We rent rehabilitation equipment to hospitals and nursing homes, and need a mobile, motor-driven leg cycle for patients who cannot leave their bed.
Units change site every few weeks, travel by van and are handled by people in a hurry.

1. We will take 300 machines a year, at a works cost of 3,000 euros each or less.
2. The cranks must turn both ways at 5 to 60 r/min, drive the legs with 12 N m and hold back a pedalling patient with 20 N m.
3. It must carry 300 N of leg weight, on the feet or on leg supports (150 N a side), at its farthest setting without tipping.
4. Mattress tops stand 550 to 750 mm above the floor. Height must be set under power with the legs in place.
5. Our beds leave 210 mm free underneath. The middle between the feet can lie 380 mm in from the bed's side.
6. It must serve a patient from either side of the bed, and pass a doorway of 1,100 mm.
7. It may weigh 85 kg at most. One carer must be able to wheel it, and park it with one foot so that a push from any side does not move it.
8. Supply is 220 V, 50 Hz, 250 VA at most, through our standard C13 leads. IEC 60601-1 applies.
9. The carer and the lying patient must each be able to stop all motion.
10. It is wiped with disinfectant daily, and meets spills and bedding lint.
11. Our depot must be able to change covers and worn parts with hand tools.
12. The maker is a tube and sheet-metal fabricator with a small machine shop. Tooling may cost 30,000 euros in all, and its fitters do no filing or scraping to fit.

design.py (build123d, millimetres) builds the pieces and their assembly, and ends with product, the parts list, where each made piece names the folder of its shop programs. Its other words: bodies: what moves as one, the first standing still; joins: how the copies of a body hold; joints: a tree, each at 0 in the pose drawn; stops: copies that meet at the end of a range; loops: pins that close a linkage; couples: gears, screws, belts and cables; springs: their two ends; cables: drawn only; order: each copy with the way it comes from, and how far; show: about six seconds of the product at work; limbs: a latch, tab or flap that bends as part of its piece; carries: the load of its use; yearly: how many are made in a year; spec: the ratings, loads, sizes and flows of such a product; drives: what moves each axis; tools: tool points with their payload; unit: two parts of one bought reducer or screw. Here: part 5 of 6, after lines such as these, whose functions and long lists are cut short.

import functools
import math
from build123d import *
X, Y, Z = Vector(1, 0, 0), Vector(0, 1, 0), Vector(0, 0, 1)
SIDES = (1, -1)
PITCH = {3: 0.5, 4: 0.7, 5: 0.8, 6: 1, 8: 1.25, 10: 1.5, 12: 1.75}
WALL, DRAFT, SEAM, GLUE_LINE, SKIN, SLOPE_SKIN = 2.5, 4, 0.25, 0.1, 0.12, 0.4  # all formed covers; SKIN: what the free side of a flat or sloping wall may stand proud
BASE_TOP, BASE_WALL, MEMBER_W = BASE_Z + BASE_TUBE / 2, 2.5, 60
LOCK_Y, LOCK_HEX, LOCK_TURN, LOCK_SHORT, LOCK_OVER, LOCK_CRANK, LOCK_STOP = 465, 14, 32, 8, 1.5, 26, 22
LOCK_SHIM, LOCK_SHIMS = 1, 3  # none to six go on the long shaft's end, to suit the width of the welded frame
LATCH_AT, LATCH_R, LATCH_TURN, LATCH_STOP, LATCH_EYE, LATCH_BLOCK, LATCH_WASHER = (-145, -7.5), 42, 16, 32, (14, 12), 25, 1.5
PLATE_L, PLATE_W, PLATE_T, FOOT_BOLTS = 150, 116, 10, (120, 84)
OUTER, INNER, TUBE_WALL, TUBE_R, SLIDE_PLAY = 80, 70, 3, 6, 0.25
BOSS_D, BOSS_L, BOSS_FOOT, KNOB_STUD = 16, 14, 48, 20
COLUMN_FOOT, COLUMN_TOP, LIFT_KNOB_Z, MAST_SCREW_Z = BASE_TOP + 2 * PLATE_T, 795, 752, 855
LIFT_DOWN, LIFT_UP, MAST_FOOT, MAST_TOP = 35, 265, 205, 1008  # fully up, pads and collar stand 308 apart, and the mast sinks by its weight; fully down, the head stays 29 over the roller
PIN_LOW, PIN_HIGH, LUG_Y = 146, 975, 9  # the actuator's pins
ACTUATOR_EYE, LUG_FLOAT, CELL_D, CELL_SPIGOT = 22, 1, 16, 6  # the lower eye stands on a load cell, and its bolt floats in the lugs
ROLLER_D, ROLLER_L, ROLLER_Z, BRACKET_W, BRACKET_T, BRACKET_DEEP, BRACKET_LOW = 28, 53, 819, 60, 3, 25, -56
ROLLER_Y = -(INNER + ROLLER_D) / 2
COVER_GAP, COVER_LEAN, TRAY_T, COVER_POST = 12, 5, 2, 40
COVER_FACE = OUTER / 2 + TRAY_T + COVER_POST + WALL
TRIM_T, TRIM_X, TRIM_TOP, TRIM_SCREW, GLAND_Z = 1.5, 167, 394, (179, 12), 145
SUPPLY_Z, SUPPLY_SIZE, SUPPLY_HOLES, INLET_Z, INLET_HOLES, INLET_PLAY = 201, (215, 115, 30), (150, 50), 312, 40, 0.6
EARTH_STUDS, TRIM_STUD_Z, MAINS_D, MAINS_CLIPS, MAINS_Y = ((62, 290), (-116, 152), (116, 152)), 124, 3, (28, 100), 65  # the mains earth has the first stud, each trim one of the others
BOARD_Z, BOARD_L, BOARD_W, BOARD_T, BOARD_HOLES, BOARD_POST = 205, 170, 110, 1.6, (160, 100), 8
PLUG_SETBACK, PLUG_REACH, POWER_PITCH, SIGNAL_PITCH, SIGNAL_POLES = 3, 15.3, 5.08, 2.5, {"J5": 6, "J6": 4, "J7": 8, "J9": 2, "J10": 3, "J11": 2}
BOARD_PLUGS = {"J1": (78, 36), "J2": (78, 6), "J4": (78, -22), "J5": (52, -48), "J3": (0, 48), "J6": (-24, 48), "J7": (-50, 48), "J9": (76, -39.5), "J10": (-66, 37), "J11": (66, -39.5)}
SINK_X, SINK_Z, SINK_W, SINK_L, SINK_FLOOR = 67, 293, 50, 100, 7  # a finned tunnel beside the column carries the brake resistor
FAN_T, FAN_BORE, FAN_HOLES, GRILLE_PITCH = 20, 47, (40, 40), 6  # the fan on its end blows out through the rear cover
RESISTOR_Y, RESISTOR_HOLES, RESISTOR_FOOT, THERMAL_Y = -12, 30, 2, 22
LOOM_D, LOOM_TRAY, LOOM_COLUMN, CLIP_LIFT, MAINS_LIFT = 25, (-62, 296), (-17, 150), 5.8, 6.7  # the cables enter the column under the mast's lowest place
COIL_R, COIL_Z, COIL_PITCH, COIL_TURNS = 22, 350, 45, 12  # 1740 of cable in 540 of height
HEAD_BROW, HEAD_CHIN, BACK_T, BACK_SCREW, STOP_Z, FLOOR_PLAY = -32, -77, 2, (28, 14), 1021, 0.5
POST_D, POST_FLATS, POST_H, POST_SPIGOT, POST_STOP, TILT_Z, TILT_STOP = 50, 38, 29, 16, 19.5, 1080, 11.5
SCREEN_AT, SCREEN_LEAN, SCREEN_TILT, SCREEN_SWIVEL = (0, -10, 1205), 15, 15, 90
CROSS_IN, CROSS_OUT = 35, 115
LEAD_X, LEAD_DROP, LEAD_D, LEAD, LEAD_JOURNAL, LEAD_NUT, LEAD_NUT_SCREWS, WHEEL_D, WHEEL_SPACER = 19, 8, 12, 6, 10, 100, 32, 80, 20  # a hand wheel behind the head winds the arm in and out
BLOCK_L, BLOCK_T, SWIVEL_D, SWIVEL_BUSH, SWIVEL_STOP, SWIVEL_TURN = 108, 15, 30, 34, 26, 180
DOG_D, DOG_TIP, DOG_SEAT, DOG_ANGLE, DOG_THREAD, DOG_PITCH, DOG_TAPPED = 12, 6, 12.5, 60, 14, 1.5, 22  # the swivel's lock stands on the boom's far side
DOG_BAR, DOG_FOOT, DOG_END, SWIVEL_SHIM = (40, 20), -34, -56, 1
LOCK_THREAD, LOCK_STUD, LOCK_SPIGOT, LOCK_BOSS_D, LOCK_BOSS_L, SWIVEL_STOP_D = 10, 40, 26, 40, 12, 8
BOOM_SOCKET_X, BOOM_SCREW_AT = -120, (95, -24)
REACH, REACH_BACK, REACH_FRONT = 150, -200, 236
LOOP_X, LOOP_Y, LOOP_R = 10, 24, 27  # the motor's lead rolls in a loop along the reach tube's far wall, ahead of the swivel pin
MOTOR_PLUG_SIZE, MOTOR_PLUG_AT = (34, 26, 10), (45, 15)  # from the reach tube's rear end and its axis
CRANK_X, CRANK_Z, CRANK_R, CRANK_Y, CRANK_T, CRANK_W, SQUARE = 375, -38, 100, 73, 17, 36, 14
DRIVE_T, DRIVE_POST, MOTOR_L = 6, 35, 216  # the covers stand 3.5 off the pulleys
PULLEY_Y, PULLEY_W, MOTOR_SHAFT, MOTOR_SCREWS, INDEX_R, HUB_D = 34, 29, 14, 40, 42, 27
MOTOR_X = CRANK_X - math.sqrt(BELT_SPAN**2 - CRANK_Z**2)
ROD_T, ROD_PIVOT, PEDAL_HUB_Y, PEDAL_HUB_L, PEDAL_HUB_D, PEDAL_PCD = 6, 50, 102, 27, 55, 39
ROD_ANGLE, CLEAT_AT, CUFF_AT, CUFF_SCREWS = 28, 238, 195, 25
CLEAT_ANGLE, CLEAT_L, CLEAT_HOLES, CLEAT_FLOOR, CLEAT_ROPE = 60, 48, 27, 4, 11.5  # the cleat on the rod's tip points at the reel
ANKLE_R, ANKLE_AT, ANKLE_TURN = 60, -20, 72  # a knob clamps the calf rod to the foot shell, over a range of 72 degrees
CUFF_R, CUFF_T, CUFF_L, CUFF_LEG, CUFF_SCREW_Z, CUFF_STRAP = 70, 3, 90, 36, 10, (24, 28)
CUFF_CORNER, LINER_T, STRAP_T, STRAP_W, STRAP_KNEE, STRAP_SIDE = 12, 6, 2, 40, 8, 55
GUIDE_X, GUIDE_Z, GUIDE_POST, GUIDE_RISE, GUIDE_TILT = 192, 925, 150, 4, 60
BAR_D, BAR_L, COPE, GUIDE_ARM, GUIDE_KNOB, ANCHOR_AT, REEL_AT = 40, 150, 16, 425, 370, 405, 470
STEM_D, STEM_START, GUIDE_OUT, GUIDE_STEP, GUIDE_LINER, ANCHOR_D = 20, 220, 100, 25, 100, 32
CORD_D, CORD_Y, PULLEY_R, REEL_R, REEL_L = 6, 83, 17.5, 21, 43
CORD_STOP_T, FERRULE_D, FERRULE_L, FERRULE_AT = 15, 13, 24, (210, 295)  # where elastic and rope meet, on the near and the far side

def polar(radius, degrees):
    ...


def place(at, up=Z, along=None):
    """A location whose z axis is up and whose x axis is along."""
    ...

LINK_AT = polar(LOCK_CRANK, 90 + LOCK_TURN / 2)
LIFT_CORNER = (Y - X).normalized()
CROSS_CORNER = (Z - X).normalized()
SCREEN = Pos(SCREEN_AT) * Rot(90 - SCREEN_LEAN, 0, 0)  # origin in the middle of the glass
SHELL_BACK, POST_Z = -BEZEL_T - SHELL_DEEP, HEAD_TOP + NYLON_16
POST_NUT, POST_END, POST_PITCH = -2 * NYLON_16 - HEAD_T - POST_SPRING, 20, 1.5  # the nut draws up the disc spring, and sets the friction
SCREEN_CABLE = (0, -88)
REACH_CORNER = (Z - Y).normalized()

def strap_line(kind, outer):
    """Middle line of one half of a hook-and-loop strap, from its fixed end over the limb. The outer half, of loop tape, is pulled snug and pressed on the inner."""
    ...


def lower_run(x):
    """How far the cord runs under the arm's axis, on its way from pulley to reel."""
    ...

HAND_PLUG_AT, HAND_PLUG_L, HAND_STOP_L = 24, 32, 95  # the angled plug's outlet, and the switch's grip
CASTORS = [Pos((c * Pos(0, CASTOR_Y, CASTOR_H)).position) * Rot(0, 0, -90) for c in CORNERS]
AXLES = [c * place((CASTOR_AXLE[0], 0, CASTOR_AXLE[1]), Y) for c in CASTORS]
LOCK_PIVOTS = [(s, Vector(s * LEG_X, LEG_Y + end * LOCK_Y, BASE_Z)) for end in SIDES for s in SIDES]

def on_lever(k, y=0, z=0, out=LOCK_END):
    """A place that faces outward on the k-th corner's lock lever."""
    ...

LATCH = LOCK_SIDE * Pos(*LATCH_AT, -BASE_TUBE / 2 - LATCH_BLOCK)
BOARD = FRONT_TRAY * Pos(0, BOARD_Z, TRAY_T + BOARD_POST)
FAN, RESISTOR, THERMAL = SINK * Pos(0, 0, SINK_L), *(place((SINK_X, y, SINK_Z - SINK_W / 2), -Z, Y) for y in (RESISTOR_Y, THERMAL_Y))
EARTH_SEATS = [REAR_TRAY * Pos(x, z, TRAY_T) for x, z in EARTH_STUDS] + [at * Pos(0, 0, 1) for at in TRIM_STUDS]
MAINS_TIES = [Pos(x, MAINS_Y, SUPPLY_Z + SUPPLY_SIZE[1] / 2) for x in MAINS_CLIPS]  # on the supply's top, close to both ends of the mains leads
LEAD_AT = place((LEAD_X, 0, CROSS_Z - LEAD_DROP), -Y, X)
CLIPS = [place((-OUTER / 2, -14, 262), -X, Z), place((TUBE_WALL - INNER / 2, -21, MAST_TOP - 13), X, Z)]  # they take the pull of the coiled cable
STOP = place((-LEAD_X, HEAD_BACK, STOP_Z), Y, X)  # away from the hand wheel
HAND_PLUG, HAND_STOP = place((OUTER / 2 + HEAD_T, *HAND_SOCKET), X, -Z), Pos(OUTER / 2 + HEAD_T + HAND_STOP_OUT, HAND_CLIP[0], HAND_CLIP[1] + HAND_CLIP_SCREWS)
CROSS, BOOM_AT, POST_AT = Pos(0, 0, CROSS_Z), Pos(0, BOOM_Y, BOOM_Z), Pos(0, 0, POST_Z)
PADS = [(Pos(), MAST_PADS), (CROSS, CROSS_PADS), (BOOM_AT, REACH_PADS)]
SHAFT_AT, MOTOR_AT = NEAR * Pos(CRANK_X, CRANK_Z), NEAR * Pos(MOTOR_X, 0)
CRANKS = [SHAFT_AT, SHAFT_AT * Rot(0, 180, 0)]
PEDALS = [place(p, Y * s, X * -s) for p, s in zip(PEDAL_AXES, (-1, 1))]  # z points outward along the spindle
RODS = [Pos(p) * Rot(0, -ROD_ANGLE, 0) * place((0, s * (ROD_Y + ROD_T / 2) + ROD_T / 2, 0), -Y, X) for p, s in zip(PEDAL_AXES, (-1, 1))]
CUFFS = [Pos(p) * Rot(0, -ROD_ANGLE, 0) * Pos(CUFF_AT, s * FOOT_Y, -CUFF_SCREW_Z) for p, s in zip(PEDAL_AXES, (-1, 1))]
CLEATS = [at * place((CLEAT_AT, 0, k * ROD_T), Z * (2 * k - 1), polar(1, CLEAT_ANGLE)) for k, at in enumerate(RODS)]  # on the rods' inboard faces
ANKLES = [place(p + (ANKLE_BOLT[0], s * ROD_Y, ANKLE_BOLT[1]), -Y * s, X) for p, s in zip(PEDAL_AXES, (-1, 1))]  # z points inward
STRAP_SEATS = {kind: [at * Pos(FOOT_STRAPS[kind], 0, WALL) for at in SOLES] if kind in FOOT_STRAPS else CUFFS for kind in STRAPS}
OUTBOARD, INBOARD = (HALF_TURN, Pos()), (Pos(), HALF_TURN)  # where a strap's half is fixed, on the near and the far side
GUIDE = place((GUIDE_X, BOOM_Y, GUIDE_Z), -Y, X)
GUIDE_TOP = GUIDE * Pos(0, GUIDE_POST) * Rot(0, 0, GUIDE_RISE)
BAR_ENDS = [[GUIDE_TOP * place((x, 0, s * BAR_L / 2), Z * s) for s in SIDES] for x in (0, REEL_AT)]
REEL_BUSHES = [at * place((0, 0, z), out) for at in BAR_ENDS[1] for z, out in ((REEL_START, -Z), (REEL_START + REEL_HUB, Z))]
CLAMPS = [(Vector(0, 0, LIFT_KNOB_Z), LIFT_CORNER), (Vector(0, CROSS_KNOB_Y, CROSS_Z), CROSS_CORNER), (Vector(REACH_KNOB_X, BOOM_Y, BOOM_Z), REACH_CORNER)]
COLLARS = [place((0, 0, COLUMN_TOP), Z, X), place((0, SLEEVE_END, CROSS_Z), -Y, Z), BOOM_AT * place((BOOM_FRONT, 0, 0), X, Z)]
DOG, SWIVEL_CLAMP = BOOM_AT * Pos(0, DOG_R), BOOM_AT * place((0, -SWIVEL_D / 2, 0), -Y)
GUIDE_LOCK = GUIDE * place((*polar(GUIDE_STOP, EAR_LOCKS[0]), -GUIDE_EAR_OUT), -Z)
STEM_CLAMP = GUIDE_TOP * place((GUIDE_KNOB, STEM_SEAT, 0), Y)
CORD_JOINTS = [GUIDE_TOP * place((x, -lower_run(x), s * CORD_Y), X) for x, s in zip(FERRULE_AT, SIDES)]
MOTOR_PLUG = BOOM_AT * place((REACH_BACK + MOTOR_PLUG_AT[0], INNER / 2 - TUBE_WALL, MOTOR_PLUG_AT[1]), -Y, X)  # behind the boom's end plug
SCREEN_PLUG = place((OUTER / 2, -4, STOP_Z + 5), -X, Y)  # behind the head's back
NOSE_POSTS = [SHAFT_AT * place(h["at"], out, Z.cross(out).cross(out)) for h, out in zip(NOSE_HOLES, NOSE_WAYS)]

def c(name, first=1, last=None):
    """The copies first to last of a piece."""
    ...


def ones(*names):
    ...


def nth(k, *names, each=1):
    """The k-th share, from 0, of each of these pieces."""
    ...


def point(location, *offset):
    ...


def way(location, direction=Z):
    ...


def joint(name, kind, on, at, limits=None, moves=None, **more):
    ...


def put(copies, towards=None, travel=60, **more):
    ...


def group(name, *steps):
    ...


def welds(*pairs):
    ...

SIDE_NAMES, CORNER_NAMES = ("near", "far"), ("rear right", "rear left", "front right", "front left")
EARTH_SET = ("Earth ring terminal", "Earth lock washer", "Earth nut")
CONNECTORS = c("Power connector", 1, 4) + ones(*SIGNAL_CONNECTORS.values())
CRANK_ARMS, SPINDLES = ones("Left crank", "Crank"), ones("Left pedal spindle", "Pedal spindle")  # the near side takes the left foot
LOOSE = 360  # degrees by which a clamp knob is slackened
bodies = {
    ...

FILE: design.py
    "mast": ones("Mast", "Mast screw", "Lift actuator rod", "Actuator pin", "Cross sleeve", "Head top", "Head floor", "Head back", "Emergency stop body", "Emergency stop nut", "Emergency stop contacts",
                 "Right handle", "Left handle", "Right foam grip", "Left foam grip", "Cross stop", "Screen connector", "Head cheek", "Right head cheek",
                 "Hand stop socket", "Hand stop socket nut", "Hand stop plug", "Hand stop clip", "Hand stop body") + c("Cable clip", 2) + c("Knob boss", 4) + c("Lead bush", 1, 2) + nth(0, "Pad shim", each=8)
            + nth(0, "Clip screw", "Handle plug", "Post friction washer", each=2) + c("Back screw, thread lock", 1, 4) + nth(0, "Slide pad", each=8) + nth(1, "Knob boss", "Guide collar") + nth(1, "Collar screw", each=4),
    "cross wheel": ones("Lead screw", "Wheel spacer", "Hand wheel", "Wheel pin"),
    "stop button": ones("Emergency stop head"), "hand stop": ones("Hand stop head"),
    "screen post": ones("Screen post", "Post disc spring", "Post nut") + c("Screen stop pin", 1, 3) + nth(0, "Tilt disc springs", "Tilt screw", each=2) + c("Tilt friction washer", 1, 4),
    "screen": ones("Screen plate", "Screen shell", "Screen bezel", "Touch panel", "Touch panel display") + c("Screen ear", 1, 2) + c("Screen screw", 1, 4),
    "cross arm": ones("Cross arm", "Arm plug", "Swivel block", "Swivel pin", "Swivel cap", "Swivel shim", "Nut plate", "Lead nut") + c("Lead nut screw", 1, 2) + c("Cap screw", 1, 3) + nth(1, "Slide pad", each=8) + nth(1, "Pad shim", each=8),
    "boom": ones("Boom", "Boom screw", "Boom plug", "Swivel stop pin", "Swivel knob boss", "Swivel guide", "Drive socket", "Drive socket nut", "Drive plug", "Reach collar") + nth(0, "Swivel seat", "Swivel bush", each=2) + nth(2, "Knob boss") + nth(2, "Collar screw", each=4),
    "swivel lock": ones("Swivel screw", "Swivel lock knob"), "swivel knob": ones("Swivel knob"),
    "drive head": ones("Reach tube", "Near drive plate", "Far drive plate", "Bearing housing", "Index sensor", "Gearmotor body", "Timing belt", "Near drive cover", "Far drive cover", "Guide pivot", "Guide pivot nut", "Motor connector")
                  + nth(0, "Guide ear", "Tongue shim", "Nose standoff", each=2) + nth(2, "Pad shim", each=8)
                  + nth(2, "Slide pad", each=8) + c("Plate screw, thread lock", 1, 12) + c("Housing screw", 1, 8) + c("Drive standoff", 1, 3) + c("Drive cover screw", 1, 5) + nth(0, "Drive block", "Drive block screw", each=2) + c("Motor screw", 1, 4) + c("Crank bearing outer ring", 1, 2),
    "crank": ones("Crank shaft", "Pulley key", "Crank pulley", "Index magnet", "Shaft sleeve") + CRANK_ARMS + SPINDLES + nth(0, "Crank bearing inner ring", "Crank washer", "Crank bolt, thread lock", "Pinch screw, thread lock", "Pedal circlip", each=2) + c("Pedal bearing inner ring", 1, 4),
    "motor shaft": ones("Gearmotor shaft", "Motor pulley"),
    **{f"{side} pedal": nth(k, "Pedal hub", "Ankle guard", "Ankle bolt", "Ankle washer", "Foot shell", "Insole", "Foot liner", "Foot strap", "Foot hook strap", "Instep strap", "Instep hook strap")
       + nth(k, "Pedal bearing outer ring", each=2) + nth(k, "Guard screw", "Sole screw", each=4) for k, side in enumerate(SIDE_NAMES)},
    **{f"{side} calf rod": nth(k, "Calf rod", "Calf shell", "Calf liner", "Calf strap", "Calf hook strap", "Cord clamp")
       + nth(k, "Cuff spacer", "Cuff stud", "Cuff nut", "Cleat screw", each=2) + nth(k, "Strap screw", each=4) for k, side in enumerate(SIDE_NAMES)},
    "guide": ones("Guide hub", "Guide stop pin", "Guide post", "Pulley bar", "Guide arm", "Guide boss", "Guide liner", "Stem key") + nth(0, "Pulley axle", "Anchor bar", "Cord stop", each=2) + c("Cord ferrule", 1, 4),
    **{f"{side} ankle knob": nth(k, "Ankle knob") for k, side in enumerate(SIDE_NAMES)},
    "guide pin": ones("Guide lock pin"), "stem knob": ones("Stem knob"),
    "guide head": ones("Guide stem") + c("Pulley bar", 2) + c("Reel axle", 1, 2),
    **{f"{side} cord pulley": nth(k, "Cord pulley") for k, side in enumerate(SIDE_NAMES)},
    **{f"{side} cord reel": nth(k, "Cord reel") + nth(k, "Reel bush", each=2) for k, side in enumerate(SIDE_NAMES)},
}

joints = [
    joint("lift", "slide", "base", Pos(0, 0, COLUMN_TOP), [-LIFT_DOWN, LIFT_UP], "mast", after={"lift knob": LOOSE}),
    joint("cross wheel", "hinge", "mast", LEAD_AT, [-CROSS_IN * 360 / LEAD, CROSS_OUT * 360 / LEAD], after={"cross knob": LOOSE}),  # 50 N at its handle move the arm
    joint("cross slide", "slide", "mast", COLLARS[1], [-CROSS_IN, CROSS_OUT], "cross arm", holds_by=["Clamp knob-2", "Cross arm-1"]),
    joint("swivel", "hinge", "cross arm", BOOM_AT, [-SWIVEL_TURN, 0], "boom", after={"swivel knob": LOOSE, "swivel lock": 5 * LOOSE}, holds_by=["Swivel screw-1", "Swivel block-1"]),
    joint("reach", "slide", "boom", COLLARS[2], [0, REACH], "drive head", after={"reach knob": LOOSE}, holds_by=["Clamp knob-3", "Reach tube-1"]),
    joint("crank", "hinge", "drive head", SHAFT_AT),
    joint("motor shaft", "hinge", "drive head", MOTOR_AT),
    *[joint(f"{side} pedal", "hinge", "crank", place(point(PEDALS[k], 0, 0, PEDAL_HUB_Y + 12), -Y), holds_by="load") for k, side in enumerate(SIDE_NAMES)],
    *[joint(f"{side} calf rod", "hinge", f"{side} pedal", place(RODS[k].position, -Y), [0, ANKLE_TURN], after={f"{side} ankle knob": LOOSE}, holds_by=nth(k, "Ankle washer", "Calf rod")) for k, side in enumerate(SIDE_NAMES)],
    *[joint(f"{side} ankle knob", "screw", f"{side} pedal", ANKLES[k] * Pos(0, 0, 8), [0, LOOSE], pitch=PITCH[8]) for k, side in enumerate(SIDE_NAMES)],
    joint("guide tilt", "hinge", "drive head", GUIDE, [0, GUIDE_TILT], "guide", after={"guide pin": 70, "reach knob": LOOSE, "reach": REACH}, holds_by=["Guide lock pin-1", "Guide hub-1"]),  # fully up, it needs the reach out to clear the cross arm
    joint("guide length", "slide", "guide", GUIDE_TOP * place((GUIDE_KNOB, 0, 0), X), [0, GUIDE_OUT], "guide head", after={"stem knob": 5 * LOOSE}, holds_by=["Stem knob-1", "Guide stem-1"]),
    joint("screen swivel", "hinge", "mast", POST_AT, [-SCREEN_SWIVEL, SCREEN_SWIVEL], "screen post", holds_by=["Post disc spring-1", "Post friction washer-2"]),
    joint("screen tilt", "hinge", "screen post", place((0, 0, TILT_Z), X), [-SCREEN_TILT, SCREEN_TILT], "screen", holds_by=["Tilt friction washer-2", "Screen ear-1"]),
    *[joint(name, "screw", on, place(at + out * BOSS_FOOT, out), [0, LOOSE], pitch=PITCH[8]) for (at, out), name, on in zip(CLAMPS, ("lift knob", "cross knob", "reach knob"), ("base", "mast", "boom"))],
    joint("swivel lock", "screw", "boom", DOG * place((0, 0, DOG_FOOT), -Z), [0, 5 * LOOSE], pitch=DOG_PITCH),
    joint("swivel knob", "screw", "boom", SWIVEL_CLAMP * Pos(0, 0, (OUTER - SWIVEL_D) / 2), [0, LOOSE], pitch=PITCH[LOCK_THREAD]),  # it steadies the boom between the notches
    joint("guide pin", "slide", "drive head", GUIDE_LOCK, [0, 70], comes_out=True),
    joint("stem knob", "screw", "guide", STEM_CLAMP * Pos(0, 0, 15), [0, 5 * LOOSE], pitch=PITCH[6]),
    joint("stop button", "slide", "mast", STOP * Rot(180, 0, 0), [0, 5]),
    joint("hand stop", "slide", "mast", HAND_STOP * Rot(180, 0, 0), [0, 4]),
    joint("fan", "hinge", "base", FAN),
    joint("guide roller", "hinge", "base", place((0, ROLLER_Y, ROLLER_Z), X)),
    *[joint(f"{side} cord pulley", "hinge", "guide", BAR_ENDS[0][k]) for k, side in enumerate(SIDE_NAMES)],
    *[joint(f"{side} cord reel", "hinge", "guide head", BAR_ENDS[1][k]) for k, side in enumerate(SIDE_NAMES)],
    joint("lock latch", "hinge", "base", LATCH, [0, LATCH_TURN]),
    joint("foot lock", "hinge", "base", place(LOCK_PIVOTS[0][1], -X), [-LOCK_OVER, LOCK_TURN], after={"lock latch": LATCH_TURN}, holds_by=["Lock latch-1", "Lock pedal-1"]),  # one spring shuts the latch, and lifts the freed feet
    *[joint(f"{CORNER_NAMES[k]} lock", "hinge", "base", place(LOCK_PIVOTS[k][1], -X)) for k in (2, 3)],
    *[joint(name, "hinge", "foot lock", on_lever(k, *LINK_AT)) for k, name in enumerate(("right link", "left link"))],
    *[joint(f"{name} castor", "hinge", "base", CASTORS[k]) for k, name in enumerate(CORNER_NAMES)],
    *[joint(f"{name} wheel", "hinge", f"{name} castor", AXLES[k]) for k, name in enumerate(CORNER_NAMES)],
]

joins = [  # steel is MIG welded, to the stainless tubes with 309L wire; the aluminium leg guide is TIG welded and sized for its softened seams
    *welds(("Leg-1", "Cross member"), ("Leg-2", "Cross member"), ("Column seat", "Cross member"), ("Actuator lug-1", "Column seat"), ("Actuator lug-2", "Column seat"), *((f"Castor arm-{k + 1}", f"Leg-{k % 2 + 1}") for k in range(4))),
    *welds(("Latch block", "Leg-2"), ("Lock tread-1", "Lock pedal"), ("Lock tread-2", "Lock latch"), ("Knob boss-4", "Mast"), ("Nut plate", "Cross arm")),
    *welds(("Column", "Column foot"), ("Roller bracket", "Column"), ("Knob boss-1", "Column")),
    *welds(("Cross sleeve", "Mast"), ("Head floor", "Mast"), ("Knob boss-2", "Cross sleeve"), ("Right handle", "Right head cheek"), ("Left handle", "Head cheek")),
    *welds(*((cheek, other) for cheek in ("Head cheek", "Right head cheek") for other in ("Cross sleeve", "Head floor", "Head top"))),
    *welds(("Screen ear-1", "Screen plate"), ("Screen ear-2", "Screen plate"), ("Swivel pin", "Swivel block"), ("Swivel block", "Cross arm")),
    *welds(("Swivel seat-1", "Boom"), ("Swivel seat-2", "Boom"), ("Swivel knob boss", "Boom"), ("Swivel guide", "Boom"), ("Knob boss-3", "Boom"), ("Guide ear-1", "Reach tube"), ("Guide ear-2", "Reach tube")),
    *welds(("Guide post", "Guide hub"), ("Guide post", "Pulley bar-1"), ("Guide arm", "Pulley bar-1"), ("Guide boss", "Guide arm"), ("Anchor bar-1", "Guide arm"), ("Anchor bar-2", "Guide arm"), ("Guide stem", "Pulley bar-2")),
    *welds(*((f"{a}-{k}", f"{b}-{k}") for k in (1, 2) for a, b in (("Cord stop", "Anchor bar"), ("Trim stud", "Edge trim")))),
    *[[f"Leg plug-{k + 1}", f"Leg-{k % 2 + 1}", "press"] for k in range(4)],
    ["Arm plug-1", "Cross arm-1", "press"], ["Boom plug-1", "Boom-1", "press"], ["Trim plug-1", "Edge trim-2", "snap"], ["Column grommet-1", "Column-1", "snap"],
    ["Tray grommet-1", "Board tray-1", "snap"], ["Cable clip-1", "Column-1", "glue"], ["Cable clip-2", "Mast-1", "glue"],
    ["Handle plug-1", "Right handle-1", "press"], ["Handle plug-2", "Left handle-1", "press"], ["Right foam grip-1", "Right handle-1", "press"], ["Left foam grip-1", "Left handle-1", "press"],
    *[[pin, "Screen post-1", "press"] for pin in c("Screen stop pin", 1, 3)], ["Swivel stop pin-1", "Swivel seat-1", "press"], ["Guide stop pin-1", "Guide hub-1", "press"],
    ["Screen bezel-1", "Screen shell-1", "glue"], ["Index magnet-1", "Crank pulley-1", "glue"],
    ["Motor pulley-1", "Gearmotor shaft-1", "glue"],  # the key drives it; retaining compound keeps it from walking
    *[[connector, "Control board-1", "solder"] for connector in CONNECTORS],
    ["Touch panel display-1", "Touch panel-1", "glue"], ["Guide liner-1", "Guide arm-1", "glue"], ["Column seal-1", "Column-1", "glue"],
    ["Motor connector-1", "Reach tube-1", "glue"], ["Screen connector-1", "Right head cheek-1", "glue"], ["Wheel pin-1", "Lead screw-1", "press"],
    ["Load cell-1", "Column seat-1", "glue"], ["Stem key-1", "Guide liner-1", "glue"], ["Hand stop clip-1", "Hand stop body-1", "clamp"],
    *[[clip, "Power supply-1", "glue"] for clip in c("Mains lead clip", 1, 2)], *[[crank, "Crank shaft-1", "clamp"] for crank in CRANK_ARMS],
    *[[f"Cuff stud-{k + 1}", f"Calf shell-{k // 2 + 1}", "press"] for k in range(4)],
    *[[pad, tube, "press"] for k, tube in enumerate(ones("Mast", "Cross arm", "Reach tube")) for pad in nth(k, "Slide pad", each=8)],
    *[[bush, "Mast-1", "press"] for bush in c("Lead bush", 1, 2)],
    *[[f"Reel bush-{k + 1}", f"Cord reel-{k // 2 + 1}", "press"] for k in range(4)],
    *[[f"Hood block-{k + 1}", f"Castor hood-{k // 2 + 1}", "glue"] for k in range(8)],
    *[[block, "Front cover-1", "glue"] for block in c("Cover block", 1, 4)], *[[block, "Near drive cover-1", "glue"] for block in c("Drive block", 1, 2)],
    *[[f"{a}-{k}", f"{b}-{k}", how] for k in (1, 2) for a, b, how in (("Swivel bush", "Swivel seat", "press"), ("Right rim seal", "Edge trim", "glue"), ("Left rim seal", "Edge trim", "glue"), ("Foot liner", "Insole", "glue"), ("Calf liner", "Calf shell", "glue"))],  # the glue of both liners is that of their hook-and-loop tape, from which the foam peels off
    *[[clip, spindle, "snap"] for clip, spindle in zip(c("Pedal circlip", 1, 2), SPINDLES)],
    *[[f"Pedal bearing outer ring-{k + 1}", f"Pedal hub-{k // 2 + 1}", "press"] for k in range(4)],
]

stops = [
    *[{"joint": name, "at": at, "between": ones(a, b)} for name, ends, a, b in (
        ("lift", (-LIFT_DOWN, LIFT_UP), "Lift actuator rod", "Lift actuator housing"), ("cross slide", (-CROSS_IN, CROSS_OUT), "Cross arm", "Cross stop"),
        ("swivel", (-SWIVEL_TURN, 0), "Swivel stop pin", "Swivel block"), ("reach", (0, REACH), "Reach tube", "Swivel pin"), ("guide tilt", (0, GUIDE_TILT), "Guide stop pin", "Guide ear"),
        ("guide length", (0, GUIDE_OUT), "Guide stem", "Stem knob"), ("screen swivel", (-SCREEN_SWIVEL, SCREEN_SWIVEL), "Screen stop pin", "Head top"), ("foot lock", (-LOCK_OVER, LOCK_TURN), "Lock lever", "Lock stop")) for at in ends],
    *[{"joint": "screen tilt", "at": s * SCREEN_TILT, "between": ["Screen ear-1", "Screen stop pin-2"]} for s in SIDES],
    *[{"joint": "lock latch", "at": at, "between": ["Lock latch-1", "Latch screw-2"]} for at in (0, LATCH_TURN)],
    *[{"joint": f"{side} calf rod", "at": at, "between": nth(k, "Calf rod", "Ankle bolt")} for k, side in enumerate(SIDE_NAMES) for at in (0, ANKLE_TURN)],
]


def strap_limb(k, kind):
    """The outer half of a strap peels off and folds back, so that the limb is laid in, and freed, from above."""
    (side, knee), at = strap_line(kind, True)[0][-3], STRAP_SEATS[kind][k] * OUTBOARD[k]
    root = CUFF_LEG + STRAP_T if kind == "calf" else round(knee - STRAP_KNEE)
    return {"name": f"{SIDE_NAMES[k]} {kind} strap", "of": f"{kind.capitalize()} strap-{k + 1}", "box": [[-STRAP_W, -side, root], [STRAP_W, side + STRAP_T, 100]],
            "at": point(at, 0, side, root), "axis": way(at, -X), "range": [0, 100]}


def pads_on(k):
    frame, faces = PADS[k]
    return [put(copies, way(frame * face), 10) for n, face in enumerate(faces, 4 * k) for copies in (nth(n, "Pad shim", each=2), nth(n, "Slide pad", each=2))]


def pedal_steps(k):
    out, up = Y * (2 * k - 1), way(CUFFS[k])
    return [
        put(CRANK_ARMS[k], out), put(nth(k, "Crank washer"), out), put(nth(k, "Crank bolt, thread lock"), out), put(nth(k, "Pinch screw, thread lock"), way(CRANKS[k], Y), 35), put(SPINDLES[k], out),
        group(f"hub {k}", put(nth(k, "Pedal hub")), *[put(nth(2 * k + n, "Pedal bearing inner ring", "Pedal bearing outer ring"), out * s, 30) for n, s in enumerate((-1, 1))]),
        put(f"@hub {k}", out), put(nth(k, "Pedal circlip"), out, 20),
        group(f"cuff {k}", put(nth(k, "Calf shell")), put(nth(k, "Cuff stud", each=2), out, 25), put(nth(k, "Calf hook strap"), up), put(nth(k, "Calf strap"), up),
              put(c("Strap screw", 4 * k + 1) + c("Strap screw", 4 * k + 3), Y, 15), put(c("Strap screw", 4 * k + 2) + c("Strap screw", 4 * k + 4), -Y, 15),
              put(nth(k, "Calf liner"), way(CUFFS[k], X), 100), put(nth(k, "Cuff spacer", each=2), -out, 20)),
        group(f"boot {k}", put(nth(k, "Calf rod")), put(f"@cuff {k}", out, 20), put(nth(k, "Cuff nut", each=2), -out, 20), put(nth(k, "Cord clamp"), -out, 20), put(nth(k, "Cleat screw", each=2), -out, 30),
              put(nth(k, "Ankle guard"), out, 20), put(nth(k, "Ankle bolt"), out, 35), put(nth(k, "Ankle washer"), -out, 20), put(nth(k, "Ankle knob"), -out, 20)),
        put(f"@boot {k}", out), put(nth(k, "Guard screw", each=4), out, 20),
        put(nth(k, "Foot shell"), Z, 8), put(nth(k, "Foot hook strap", "Instep hook strap"), Z, 8), put(nth(k, "Foot strap", "Instep strap"), Z, 8),
        put(nth(k, "Insole"), Z, 8), put(nth(k, "Sole screw", each=4), Z, 15), put(nth(k, "Foot liner"), Z, 12),
    ]


GUIDE_WAY, GUIDE_UP, FACING = (Vector(way(*at)) for at in ((GUIDE_TOP, X), (GUIDE_TOP, Y), (SCREEN,)))
order = [
    put("Cross member-1"), put("Leg-1", X), put("Leg-2", -X), put("Column seat-1", Z), put(c("Actuator lug", 1, 2), Z), put(c("Castor arm", 1, 4), Z), put("Latch block-1", -X),
    put(c("Leg plug", 1, 2), Y, 30), put(c("Leg plug", 3, 4), -Y, 30),
    *[put(nth(k, "Castor head", "Castor fork", "Castor wheel"), -Z, 40) for k in range(4)], put(c("Castor nut", 1, 4), Z, 20),
    *[step for k in range(4) for step in (group(f"hood {k}", put(nth(k, "Castor hood")), put(nth(k, "Hood block", each=2), -Z, 70)), put(f"@hood {k}", Z, 90))],
    put(c("Hood screw", 1, 8), -Z, 25),
    put("Lock shaft-1", X, 950), put("Lock stub-1", X, 80), put("Lock stub-2", -X, 80),
    *[put(nth(k, name) + nth(k + 2, name), X * s, 40) for k, s in enumerate(SIDES) for name in ("Lock bush", "Lock wave washer", "Lock lever")],
    *[step for k, s in enumerate(SIDES) for step in (put(nth(k, "Lock stop"), X * s, 80), put(nth(k, "Lock stop nut"), X * -s, 20))],
    *[put(copies, X * s, 30) for k, s in enumerate(SIDES) for copies in (nth(k, "Lock link"), nth(k, "Link pin") + nth(k + 2, "Link pin"))],
    group("pedal", put("Lock pedal-1"), put("Lock tread-1", Z, 20)), put("Lock spacer-1", -X, 30), put("@pedal", -X, 50), *[put(shim, X, 20) for shim in c("Lock shim", 1, LOCK_SHIMS)],
    *[put(nth(k, name) + nth(k + 2, name), X * s, 30) for k, s in enumerate(SIDES) for name in ("Lock washer", "Lock screw")],
    *[put(nth(k + 4, name), X * -s, 30) for k, s in enumerate(SIDES) for name in ("Lock bush", "Lock washer", "Lock screw")],
    group("latch", put("Lock latch-1"), put("Lock tread-2", Z, 20)), put("Latch washer-1", -X, 20), put("@latch", -X, 50), put(c("Latch screw", 1, 2), -X, 30), put("Lock spring-1", -X, 30),
    put(c("Lock buffer", 1, 4), -Z, 15),
    put("Load cell-1", Z), put(ones("Lift actuator housing", "Lift actuator rod"), Z), put("Actuator bolt-1", Y), put("Actuator nut-1", -Y, 20),
    group("column", put("Column-1"), put("Column foot-1", -Z), put("Roller bracket-1", -Y), put("Knob boss-1", LIFT_CORNER, 25), put(ones("Column grommet", "Cable clip"), -X, 15)),
    put("@column", Z, 900), put(c("Column bolt", 1, 4), Z, 30),
    group("head", put("Mast-1"), put("Knob boss-4", -Y, 20), put("Cross sleeve-1", -Y), put("Knob boss-2", CROSS_CORNER, 25), put("Head floor-1", path=[[0, -FLOOR_PLAY, 0], [0, 0, -700]]), put("Right head cheek-1", X), put("Head cheek-1", -X), put("Head top-1", Z),
          put("Right handle-1", X), put("Left handle-1", -X), put("Right foam grip-1", along="Right handle-1"), put("Left foam grip-1", along="Left handle-1"), put(c("Handle plug", 1, 2), -Z, 25),
          put("Lead bush-1", -Y, 290), put("Lead bush-2", Y, 40), put("Mast screw-1", -X, 12), put("Guide collar-1", -Z, 600), *pads_on(0)),
    put("@head", Z, 800), put(c("Collar screw", 1, 2), X, 15), put(c("Collar screw", 3, 4), -X, 15), put("Actuator pin-1", Y, 120), put("Clamp knob-1", LIFT_CORNER, 30),

    put("Guide roller-1", -Y), put("Roller axle-1", -X, 90), put("Roller nut-1", X, 20), put("Cable clip-2", path=[[20, 0, 0], [0, 0, 26], [0, 130, 0]]),
    put("Column seal-1", in_place="wound"),
    group("supply", put("Supply tray-1"), put("Power supply-1", Y), put(c("Supply screw", 1, 4) + c("Earth stud", 1, 3), -Y, 20), *[put(c(name, 1, 3), Y, 15) for name in EARTH_SET],
          put(c("Mains lead clip", 1, 2), Z, 15), put(c("Cover standoff", 1, 4), Y, 15), put(c("Cover nut", 1, 4), -Y, 15),
          put(c("Inlet standoff", 1, 2), Y, 15), put(c("Inlet screw", 3, 4), -Y, 15), put("Mains inlet-1", Y, 45), put(c("Inlet screw", 1, 2), Y, 15)),
    group("brake", put("Heat sink-1"), put(ones("Brake resistor", "Thermal switch"), -Z, 15), put(c("Resistor screw", 1, 2), -Z, 20), put(ones("Fan frame", "Fan rotor"), Y, 15), put(c("Fan screw", 1, 4), Y, 35)),
    group("tray", put("Board tray-1"), put(c("Board standoff", 1, 4) + ones("Tray grommet"), -Y, 15), put(c("Board nut", 1, 4), Y, 15), put("@brake", Y, 15), put(c("Heat sink screw", 1, 4), -Y, 15)),
    put("@supply", Y), put(c("Tray screw", 1, 4), Y, 15), put("@tray", -Y, 130), put(c("Tray screw", 5, 8), -Y, 15),
    group("board", put("Control board-1"), put(CONNECTORS, -Y, 20)),
    put("@board", -Y), put(c("Board screw", 1, 4), -Y, 15),
    group("trim", put("Edge trim-1"), put("Trim stud-1", -X, 15), *[put(c(name, 4), -X, 15) for name in EARTH_SET], put(nth(0, "Right rim seal", "Left rim seal"), X + Z, 20), put("Cable gland-1", X, 20), put("Gland nut-1", -X, 20)),
    group("blind trim", put("Edge trim-2"), put("Trim stud-2", X, 15), *[put(c(name, 5), X, 15) for name in EARTH_SET], put(nth(1, "Right rim seal", "Left rim seal"), Z - X, 20), put("Trim plug-1", -X, 15)),
    put("@trim", X, 120), put("@blind trim", -X, 120), put(c("Trim screw", 1, 4), Z, 12),
    group("post", put("Screen post-1"), put("Screen stop pin-1", -Z, 20), put("Post friction washer-1", -Z, 20)),
    put("@post", Z, 30), *[put(copy, path=[[0, 0, -28], [0, 100, 0]]) for copy in ("Post friction washer-2", "Post disc spring-1", "Post nut-1")], put("Screen connector-1", Y, 90),
    put("Hand stop socket-1", X, 20), put("Hand stop socket nut-1", path=[[-16, 0, 0], [0, 0, -6], [0, 50, 0]]), put("Hand stop clip-1", X, 20), put(c("Clip screw", 1, 2), X, 40),
    put("Hand stop plug-1", X, 15), put(ones("Hand stop body", "Hand stop head"), Z, 110),
    group("screen", put("Screen plate-1"), put(c("Screen ear", 1, 2), -FACING, 20), put("Screen shell-1", FACING), put("Screen bezel-1", FACING), put(ones("Touch panel", "Touch panel display"), FACING), put(c("Screen screw", 1, 4), -FACING, 20)),
    put("Tilt friction washer-1", X, 15), put("Tilt friction washer-3", -X, 15), put("@screen", Z), put("Screen stop pin-2", X, 20), put("Screen stop pin-3", -X, 20),
    *[put(copy, X * s, 25) for k, s in enumerate(SIDES) for copy in (c("Tilt friction washer", 2 * k + 2), nth(k, "Tilt disc springs"), nth(k, "Tilt screw"))],
    group("back", put("Head back-1"), put(ones("Emergency stop body", "Emergency stop head"), Y), put("Emergency stop nut-1", -Y, 20), put("Emergency stop contacts-1", -Y, 20)),
    put("@back", Y), put(c("Back screw, thread lock", 1, 4), Y, 15),
    group("swivel", put("Swivel block-1"), put("Swivel pin-1", Z, 130)),
    group("arm", put("Cross arm-1"), put("@swivel", -Z, 20), put("Nut plate-1", Y, 45), put("Arm plug-1", -Y, 25), put("Guide collar-2", Y, 260), *pads_on(1),
          put(ones("Lead screw", "Lead nut"), Y, 180), put(c("Lead nut screw", 1, 2), Y, 40)),
    put("@arm", -Y, 400), put(c("Collar screw", 5, 6), Z, 15), put(c("Collar screw", 7, 8) + c("Cross stop"), -Z, 15), put("Clamp knob-2", CROSS_CORNER, 30),
    put("Wheel spacer-1", Y, 50), put("Hand wheel-1", Y, 30), put("Wheel pin-1", X, 60),
    group("reach", put("Reach tube-1"), put(c("Guide ear", 1, 2), Z, 20), put("Reach collar-1", -X, 400), *pads_on(2), put("Motor connector-1", -X, 70)),
    group("boom", put("Boom-1"), put("Swivel seat-1", Z, 20), put("Swivel seat-2", -Z, 20), put("Swivel knob boss-1", -Y, 25), put("Swivel guide-1", Y, 20), put("Knob boss-3", REACH_CORNER, 25),
          put(ones("Swivel bush", "Swivel stop pin"), Z, 25), put("Swivel bush-2", -Z, 25), put("Drive socket-1", path=[[0, 0, 20], [-120, 0, 0]]), put("Drive socket nut-1", -Z, 20), put("@reach", X, 380),
          put(c("Collar screw", 9, 10) + c("Boom screw"), Z, 15), put(c("Collar screw", 11, 12), -Z, 15), put("Clamp knob-3", REACH_CORNER, 30)),
    put("@boom", -Z, 130), put("Swivel shim-1", -Z, 20), put("Swivel cap-1", -Z, 20), put(c("Cap screw", 1, 3), -Z, 35), put("Swivel screw-1", -Z, 100), put("Swivel lock knob-1", -Z, 20), put("Swivel knob-1", -Y, 45),
    group("drive", put("Bearing housing-1"), put("Crank shaft-1", -Y, 130),
          *[put(nth(k, "Crank bearing inner ring", "Crank bearing outer ring"), Y * -s, 80) for k, s in enumerate(SIDES)],
          put("Near drive plate-1", -Y, 70), put(c("Housing screw", 1, 4), -Y, 25), put("Index sensor-1", Y),
          put(ones("Gearmotor body", "Gearmotor shaft"), Y, 80), put(c("Motor screw", 1, 4), -Y, 25), put("Far drive plate-1", Y, 70), put(c("Housing screw", 5, 8), Y, 25), put("Pulley key-1", X, 15),
          group("belt", put("Crank pulley-1"), put("Index magnet-1", Y, 15), put("Motor pulley-1", -X), put("Timing belt-1", in_place="wound")), put("@belt", -Y, 70), put("Shaft sleeve-1", Y, 70)),
    put(c("Tongue shim", 1, 2), X, 80), put("@drive", X, 220), put(c("Plate screw, thread lock", 1, 6), Y, 15), put(c("Plate screw, thread lock", 7, 12), -Y, 15), put("Boom plug-1", -X, 25), put("Drive plug-1", -Z, 20),
    *[put(nth(k, "Nose standoff"), way(at), 15) for k, at in enumerate(NOSE_POSTS)],
    group("near cover", put("Near drive cover-1"), put(c("Drive block", 1, 2), Y, 70)), put("@near cover", -Y, 90), put(c("Drive block screw", 1, 2), Y, 90),
    put(c("Drive standoff", 1, 3), Y, 15), put("Far drive cover-1", Y, 90), put(c("Drive cover screw", 1, 3), Y, 15), *[put(nth(k + 3, "Drive cover screw"), way(at), 15) for k, at in enumerate(NOSE_POSTS)],
    *pedal_steps(0), *pedal_steps(1),
    group("guide head", put("Guide stem-1"), put("Pulley bar-2", GUIDE_WAY)),
    group("liner", put("Guide liner-1"), put("Stem key-1", Y, 15)),
    *[group(f"reel {k}", put(nth(k, "Cord reel")), *[put(nth(n, "Reel bush"), way(REEL_BUSHES[n]), 20) for n in (2 * k, 2 * k + 1)]) for k in (0, 1)],
    group("guide", put("Guide hub-1"), put("Guide post-1", Z), put("Pulley bar-1", Z), put("Guide arm-1", GUIDE_WAY), put("Guide boss-1", GUIDE_UP, 20),
          *[put(nth(k, name), Y * -s) for k, s in enumerate(SIDES) for name in ("Anchor bar", "Cord stop")], put("@liner", GUIDE_WAY, 110), put("@guide head", GUIDE_WAY, 220), put("Stem knob-1", GUIDE_UP, 30),
          *[put(copies, Y * -s) for k, s in enumerate(SIDES) for copies in (nth(k, "Cord pulley"), f"@reel {k}", nth(k, "Pulley axle", "Reel axle"))], put(c("Cord ferrule", 1, 4), in_place="threaded")),
    put("@guide", Z), put("Guide stop pin-1", -Y, 70), put("Guide pivot-1", -Y, 80), put("Guide pivot nut-1", Y, 20), put("Guide lock pin-1", path=[[0, 150, 0], [0, 0, 300]]),
    group("front cover", put("Front cover-1"), put(c("Cover block", 1, 4), Y, 70)), put("@front cover", -Y, 100), put(c("Front cover screw", 1, 4), Y, 110),
    put("Rear cover-1", Y, 100), put(c("Cover screw", 1, 4), Y, 15),
]


def cable(d, finish, *runs):
    """A cable from runs (body, frame, points and directions in that frame)."""
    return {"d": d, "finish": finish, "through": [[body, point(frame, at), way(frame, Vector(towards).normalized())] for body, frame, points in runs for at, towards in points]}


def elastic(k):
    """Shock cord, 480 free, from its anchor round the pulley to the ferrule that joins it to the k-th rope. It carries the calf with 35 to 65 N."""
    z = CORD_Y * SIDES[k]
    bight = [((*polar(PULLEY_R + 0.2, a), z), polar(1, a + 90)) for a in (90, 180, 270)]
    run = [((ANCHOR_AT + ANCHOR_D / 2 + FERRULE_L, 0, z), -X), ((ANCHOR_AT - ANCHOR_D / 2 - 3, 0, z), -X), ((10, PULLEY_R, z), -X), *bight]
    return cable(CORD_D, "black rubber", ("guide", GUIDE_TOP, run), ("guide", CORD_JOINTS[k], [((0, 0, -FERRULE_L / 2), Z), ((0, 0, 0), Z)]))


def rope(k):
    """Polyester rope, which does not stretch, from the ferrule through the cord stop and round the reel to the cleat on the calf rod.

    With the leg at its farthest and the knee still bent, it is pulled through the cleat until the ferrule meets the stop: the calf can then sink no further."""
    z, ends = CORD_Y * SIDES[k], (ANCHOR_AT - ANCHOR_D / 2, ANCHOR_AT + ANCHOR_D / 2)
    wrap = [(Vector(REEL_AT, 0, z + SIDES[k] * n * 2.3) + polar(REEL_R + 0.2, 90 * n - 90), polar(1, 90 * n)) for n in range(4)]
    reel, eye = (GUIDE_TOP * Pos(wrap[-1][0])).position, (CLEATS[k] * Pos(CLEAT_L / 2 + 4, 0, CLEAT_ROPE)).position
    down, rod = (eye - reel).normalized(), f"{SIDE_NAMES[k]} calf rod"
    return cable(CORD_D, "black fabric", ("guide", CORD_JOINTS[k], [((0, 0, 0), Z), ((0, 0, FERRULE_L / 2), Z)]), ("guide", GUIDE_TOP, [((x, -lower_run(ANCHOR_AT), z), X) for x in ends]),
                 ("guide head", GUIDE_TOP, wrap), ("guide head", HERE, [(reel + down * 20, down)]), (rod, HERE, [(eye - down * 12, down)]),
                 (rod, CLEATS[k], [((x, 0, CLEAT_ROPE), -X) for x in (CLEAT_L / 2, -CLEAT_L / 2, -CLEAT_L / 2 - 40)]))


def plug(name, out):
    """Where a lead leaves that connector of the board."""
    height, lead = (12.5, 0) if name in SIGNAL_POLES else (5, PLUG_REACH + 0.5)
    return (BOARD * Pos(*BOARD_PLUGS[name], BOARD_T + height)).position + out * lead, out


def arriving(end):
    return end[0], -end[1]


def terminal(z):
    """Where a lead enters the power supply's terminal row."""
    return (105.5, OUTER / 2 + TRAY_T + 20, SUPPLY_Z + z), -X


def inlet_tab(x, z):
    """Where a lead's insulated flag receptacle sits."""
    return (x, COVER_FACE - WALL - 28, INLET_Z - z), -Z


def tied(angle):
    """One of the three mains leads, through both ties; the angle is its place in the bundle."""
    y, z = polar(0.6 * MAINS_D, angle)
    first, last = (Vector(point(at, 0, y, MAINS_LIFT + z)) for at in MAINS_TIES)
    return [(first, X), ((first + last) / 2 - Z * 2, X), (last, X)]


def ring(k, towards):
    """Where a lead leaves the k-th earth terminal."""
    return Vector(point(EARTH_SEATS[k], 0, 0, MAINS_D / 2)) + towards * 5.5, towards


def hand_lead():
    """Coiled, it hangs from the plug; drawn out, it reaches the patient's hand."""
    (x, y, z), tail = point(HAND_PLUG, HAND_PLUG_L, 0, HAND_PLUG_AT), Vector(point(HAND_STOP, 0, 0, -HAND_STOP_L))
    turns = [(Vector(x, y + 4, z - 16 - 1.25 * k) + polar(12.5, 90 * k), (*polar(2 * math.pi * 12.5, 90 + 90 * k), -5)) for k in range(4 * 26)]
    return [((x, y, z), -Z), *turns, ((x + 10, y - 6, z - 156), (0, -0.6, -1)), ((x + 2, y - 34, z - 156), (-0.1, -1, 0.6)), (tail, Z)]


def coil(first, last):
    """These turns of the column cable's spiral, which lies round the actuator."""
    return [((*polar(COIL_R, 225 + 90 * k), COIL_Z + COIL_PITCH * k / 4), (*polar(2 * math.pi * COIL_R, 315 + 90 * k), COIL_PITCH)) for k in range(4 * first, 4 * last)]


def loom(a, b, between=None):
    """Through the grommets of tray and column, a and b off their middles."""
    (x, high), (y, low) = LOOM_TRAY, LOOM_COLUMN
    return [((x + a, -OUTER / 2 - 4, high + b), Y), between or ((x + a, y + b, high - 30), -Z), ((x + a, y + b, low + 23), -Z), ((-OUTER / 2, y + b, low + a), X)]


def clipped(k, towards):
    return point(CLIPS[k], 0, 0, CLIP_LIFT), towards


def motor_plug_end(side):
    """Where a lead meets the motor connector, in the boom's frame: at its front (1) or its rear (-1)."""
    return (BOOM_AT.inverse() * MOTOR_PLUG * Pos(side * MOTOR_PLUG_SIZE[0] / 2, 0, MOTOR_PLUG_SIZE[2] / 2)).position


def reach_loop():
    """Drag-chain cable from the socket along the tube's floor, and back under its roof. Its bend, of 4.5 diameters, rolls by half of the reach and keeps its radius."""
    fixed = [((BOOM_SOCKET_X, 0, -28.5), Z), ((BOOM_SOCKET_X + 24, 8, -3), (3, 1, 0)), ((LOOP_X - 35, LOOP_Y, -LOOP_R), X)]
    bend = [((LOOP_X + x, LOOP_Y, z), (-z, 0, x)) for x, z in (polar(LOOP_R, a) for a in (-90, -45, 0, 45, 90))]
    return cable(6, "black plastic", ("boom", BOOM_AT, fixed), ("drive head", BOOM_AT, [*bend, ((LOOP_X - 70, LOOP_Y, LOOP_R), -X), (motor_plug_end(1), -X)]))


def motor_lead():
    """It turns behind the connector, above the socket's lead, and follows the tube's near wall over the swivel knob's stud."""
    x, y, z = motor_plug_end(-1)
    bend = [((x + a, b, z), (-b, a, 0)) for a, b in (polar(y, angle) for angle in (90, 135, 180, 225, 270))]
    return cable(6, "black plastic", ("drive head", BOOM_AT, [*bend, ((0, -y, z), X), ((MOTOR_X - MOTOR_L, -12, 6), X)]))


SQUARE_ANKLE = 90 - ROD_ANGLE


def turn_of_crank(quarter):
    crank = 90 * quarter
    nod = round(-12 * math.sin(math.radians(crank)))
    return {"move": {"crank": crank, "near pedal": nod - crank - SQUARE_ANKLE, "far pedal": -nod - crank - SQUARE_ANKLE}, "seconds": 0.4, "steady": True}


# Supply rails
#   220 V AC, 1.1 A at most: inlet with a fuse in each lead and a two-pole switch -> sleeved L and N leads, tied near both ends -> power supply.
#     PE lead -> earth stud on the supply tray -> frame; each edge trim has a lead from that tray to a stud on its bare inside.
#   24 V, 14.6 A, of which the controller draws 8 A at most: power supply -> 1.5 mm2 pair -> board J1, fuse F1. It feeds the screen (0.4 A), the fan (0.1 A), and the motor rail.
#   Motor rail, 24 to 28 V: an ideal diode, so that braking never lifts the supply -> relays K2 and K1 in series -> both bridges and the chopper.
#     K2 closes first and charges the bridges' capacitors through 47 ohm, and K1 after it; the controller reads the rail at each step, and finds a welded contact.
#   5 V, 0.5 A: regulator on the board -> controller, encoders, index sensor, load cell.
# Loads and inputs
#   Gearmotor, 7.3 A at 10 N m: synchronous MOSFET bridge -> J2 -> drive cable -> socket under the boom -> motor connector. Its encoder and the index sensor: J5 -> the same cable's screened cores.
#     It drives with 12 N m at most, and stops on a spasm; 20 N m, 14.6 A, only brakes.
#   Lift actuator, 4.5 A: MOSFET bridge -> J3 -> actuator cable. Its Hall encoder: J6 -> a cable of its own. It runs only while its key is held, and never with the crank.
#   Load cell under the actuator: J10 -> its own lead. The lift stops and backs off when its load changes by 40 N either way, about 150 N at the empty pedals: against a tight lift knob, the bed or a leg.
#     The actuator's nut only pushes, so it can never pull the head down, and the mast can be lifted off a trapped leg without power.
#   Brake resistor, 5 A at 28 V: chopper -> J4 -> resistor pair. It takes 140 W, against 120 W that the patient can put in, and is on unless the controller holds it off.
#     At 120 W its heat sink stands 48 K over the air. The fan: J11, whenever the machine is on. The heat sink's thermal switch: J9, in series with the first stop channel.
#   Emergency stop: J7 -> coiled column cable -> stop button -> socket -> the patient's hand stop, in series on both channels. One channel feeds K1's coil, the other K2's.
#     Either cuts both drives, and so does an unplugged hand stop. The screen stays on.
#   Touch panel: 24 V and RS232 from J7 -> coiled column cable -> screen connector -> screen lead through the hollow post.
HERE, GREY, EARTH = Pos(), "#b9b6a4 rubber", "green-yellow plastic"
cables = [
    elastic(0), elastic(1), rope(0), rope(1),
    cable(MAINS_D, "brown plastic", ("base", HERE, [inlet_tab(7, 13), ((11, 57, 279), (0.4, 0.4, -1)), *tied(150), ((117, 62.5, 253), -Z), terminal(38)])),  # live
    cable(MAINS_D, "blue plastic", ("base", HERE, [inlet_tab(-7, 13), ((-1, 61, 277), (0.7, 0.6, -1)), *tied(30), ((121, 66, 248), -Z), terminal(28)])),  # neutral
    cable(MAINS_D, EARTH, ("base", HERE, [inlet_tab(0, 17), ((-18, 48, 281), -X), arriving(ring(0, X))])),  # protective earth
    cable(MAINS_D, EARTH, ("base", HERE, [ring(0, -Z), ((-40, 56, 265), (1, 0.4, 0)), *tied(270), ((113, 68, 262), (1, 0.4, -0.4)), ((126, 62, 240), -Z), terminal(18)])),  # earth of the supply
    *[cable(MAINS_D, EARTH, ("base", HERE, [ring(1 + k, -Z), ((s * 124, 40, 130), (s, -0.5, -0.6)), ((s * 152, 28, TRIM_STUD_Z), (s, -0.6, 0)), arriving(ring(3 + k, Y))])) for k, s in enumerate(SIDES)],  # earth of each trim
    cable(6, "black plastic", ("base", HERE, [(terminal(-8)[0], X), ((131, 54, 220), Z), ((128, 36, 246), -Y), ((124, -38, 256), -Y), arriving(plug("J1", X))])),  # 24 V, 2 x 1.5 mm2
    *[cable(2.4, "red plastic", ("base", HERE, [plug("J4", X), ((106, -65 + 1.5 * s, 200), Z), ((106, -63 + 1.5 * s, 256), Z), ((106, -41, 278 - 1.5 * s), Y), ((102, -20 - 1.5 * s, 256), (-0.3, 0.2, -1)),
                                                ((86 + 3 * s, RESISTOR_Y, 238 + 3 * s), -X), (point(RESISTOR, 0, 6.5 * s, 12), Z)])) for s in SIDES],  # brake resistor
    cable(3, "white plastic", ("base", HERE, [plug("J9", X), ((111, -66, 188), Z), ((111, -67, 256), Z), ((107, -41, 286), Y), ((102, 4, 262), (-0.3, 0.6, -1)), ((84, THERMAL_Y, 240), -X), (point(THERMAL, 0, 0, 12), Z)])),  # thermal switch
    cable(3, "black plastic", ("base", HERE, [plug("J11", X - Y), ((84, -70, 165), X), ((115, -70, 190), Z), ((111, -71, 258), Z), ((103, -41, 295), Y), ((104, 52, 294), Y), (point(FAN, -SINK_W / 2, 0, FAN_T / 2), -X)])),  # fan
    cable(3, "white plastic", ("base", HERE, [plug("J10", Z), ((-70, -60, 276), (0, 0.2, 1)), *loom(-6, -3.5), ((-25, -10, 135), (0.5, 1, -0.9)), ((-CELL_D / 2, 0, BASE_TOP + PLATE_T + 6), X)])),  # load cell
    cable(5, "black plastic", ("base", HERE, [plug("J3", Z), ((-32, -68, 306), -X), *loom(-3, 3.5), ((-18, -7, PIN_LOW + 18), (0.4, 0.2, 1))])),  # lift motor
    cable(3.5, "grey plastic", ("base", HERE, [plug("J6", Z), ((-42, -62, 294), (-1, 0, 0.4)), *loom(4.5, 2.5), ((-17.5, -14.5, PIN_LOW + 22), X + Z)])),  # its Hall encoder
    cable(5, "black rubber", ("base", HERE, [plug("J7", Z), ((-57, -65, 274), (-0.3, 0, 1)), *loom(0, -4, clipped(0, -Z)), ((-23, -23, LOOM_COLUMN[1] + 19), Z), ((-25, -12, 305), Z), *coil(0, COIL_TURNS // 2)]),  # column cable
          ("mast", HERE, [*coil(COIL_TURNS // 2, COIL_TURNS), ((-21, -21, 920), Z), clipped(1, Z), ((-26, -13, STOP_Z - 1), (0, 1, 1)), (point(STOP, -6, -5, -47), Y)])),
    cable(4, "black rubber", ("mast", HERE, [(point(STOP, 19, -5, -40), X), ((24, 20, STOP_Z + 5), X), (point(SCREEN_PLUG, 12, 0, 4), -Y)])),  # the screen's cores leave the column cable at the stop's contacts
    cable(4, "black rubber", ("mast", HERE, [(point(STOP, 19, -5, -24), X), (point(HAND_PLUG, 0, 0, -15), X)])),  # both stop channels go on to the socket
    cable(4, "black rubber", ("mast", HERE, hand_lead())),
    cable(4, "black rubber", ("mast", HERE, [(point(SCREEN_PLUG, -12, 0, 4), -Y), ((18, -34, STOP_Z + 4), -X), ((0, -15, STOP_Z + 2), Y), ((0, 0, POST_Z - POST_END), Z)]), ("screen post", HERE, [((0, 0, TILT_Z + 6), Z)]),  # screen lead
          ("screen", SCREEN, [((*SCREEN_CABLE, SHELL_BACK + 1), (0, 1, 0.8)), ((0, -77, -22), (0, 0.5, 1))])),
    cable(4, "grey plastic", ("base", HERE, [plug("J5", -Z), ((84, -58, 132), X), ((128, -28, 134), (0.6, 1, 0.15)), ((TRIM_X - 3, -2, GLAND_Z), X)])),  # encoder cores, which join the drive cable in its gland
    cable(7.5, GREY, ("base", HERE, [plug("J2", X), ((122, -58, 230), (1, 0.4, 0.6)), ((130, -26, 226), (-0.1, 1, -0.6)), ((118, 0, 176), -Z), ((150, 0, GLAND_Z), X), ((TRIM_X + 27, 0, GLAND_Z), X),  # drive cable
                                     ((268, -45, 138), (0.3, -1, -0.5)), ((215, -130, 30), (-1, -0.8, -0.3)), ((70, -205, 50), (-1, -0.6, 0.6)), ((-60, -290, 240), (-0.45, -0.3, 1))]),
          ("boom", BOOM_AT, [((BOOM_SOCKET_X - 5, 12, -240), (0, -0.1, 1)), ((BOOM_SOCKET_X, 0, -OUTER / 2 - 43), Z)])),
    reach_loop(), motor_lead(),
    cable(3, "black plastic", ("drive head", BOOM_AT, [((CRANK_X, 0.5, CRANK_Z - INDEX_R), Y), ((CRANK_X - 18, 16, -80), -X), ((270, 18, -36), (-1, 0, 0.3)), ((228, 21, -25), -X), ((110, 21, -25), -X), ((MOTOR_X - MOTOR_L + 8, 13, -16), (-0.5, -1, 1))])),  # index sensor
]
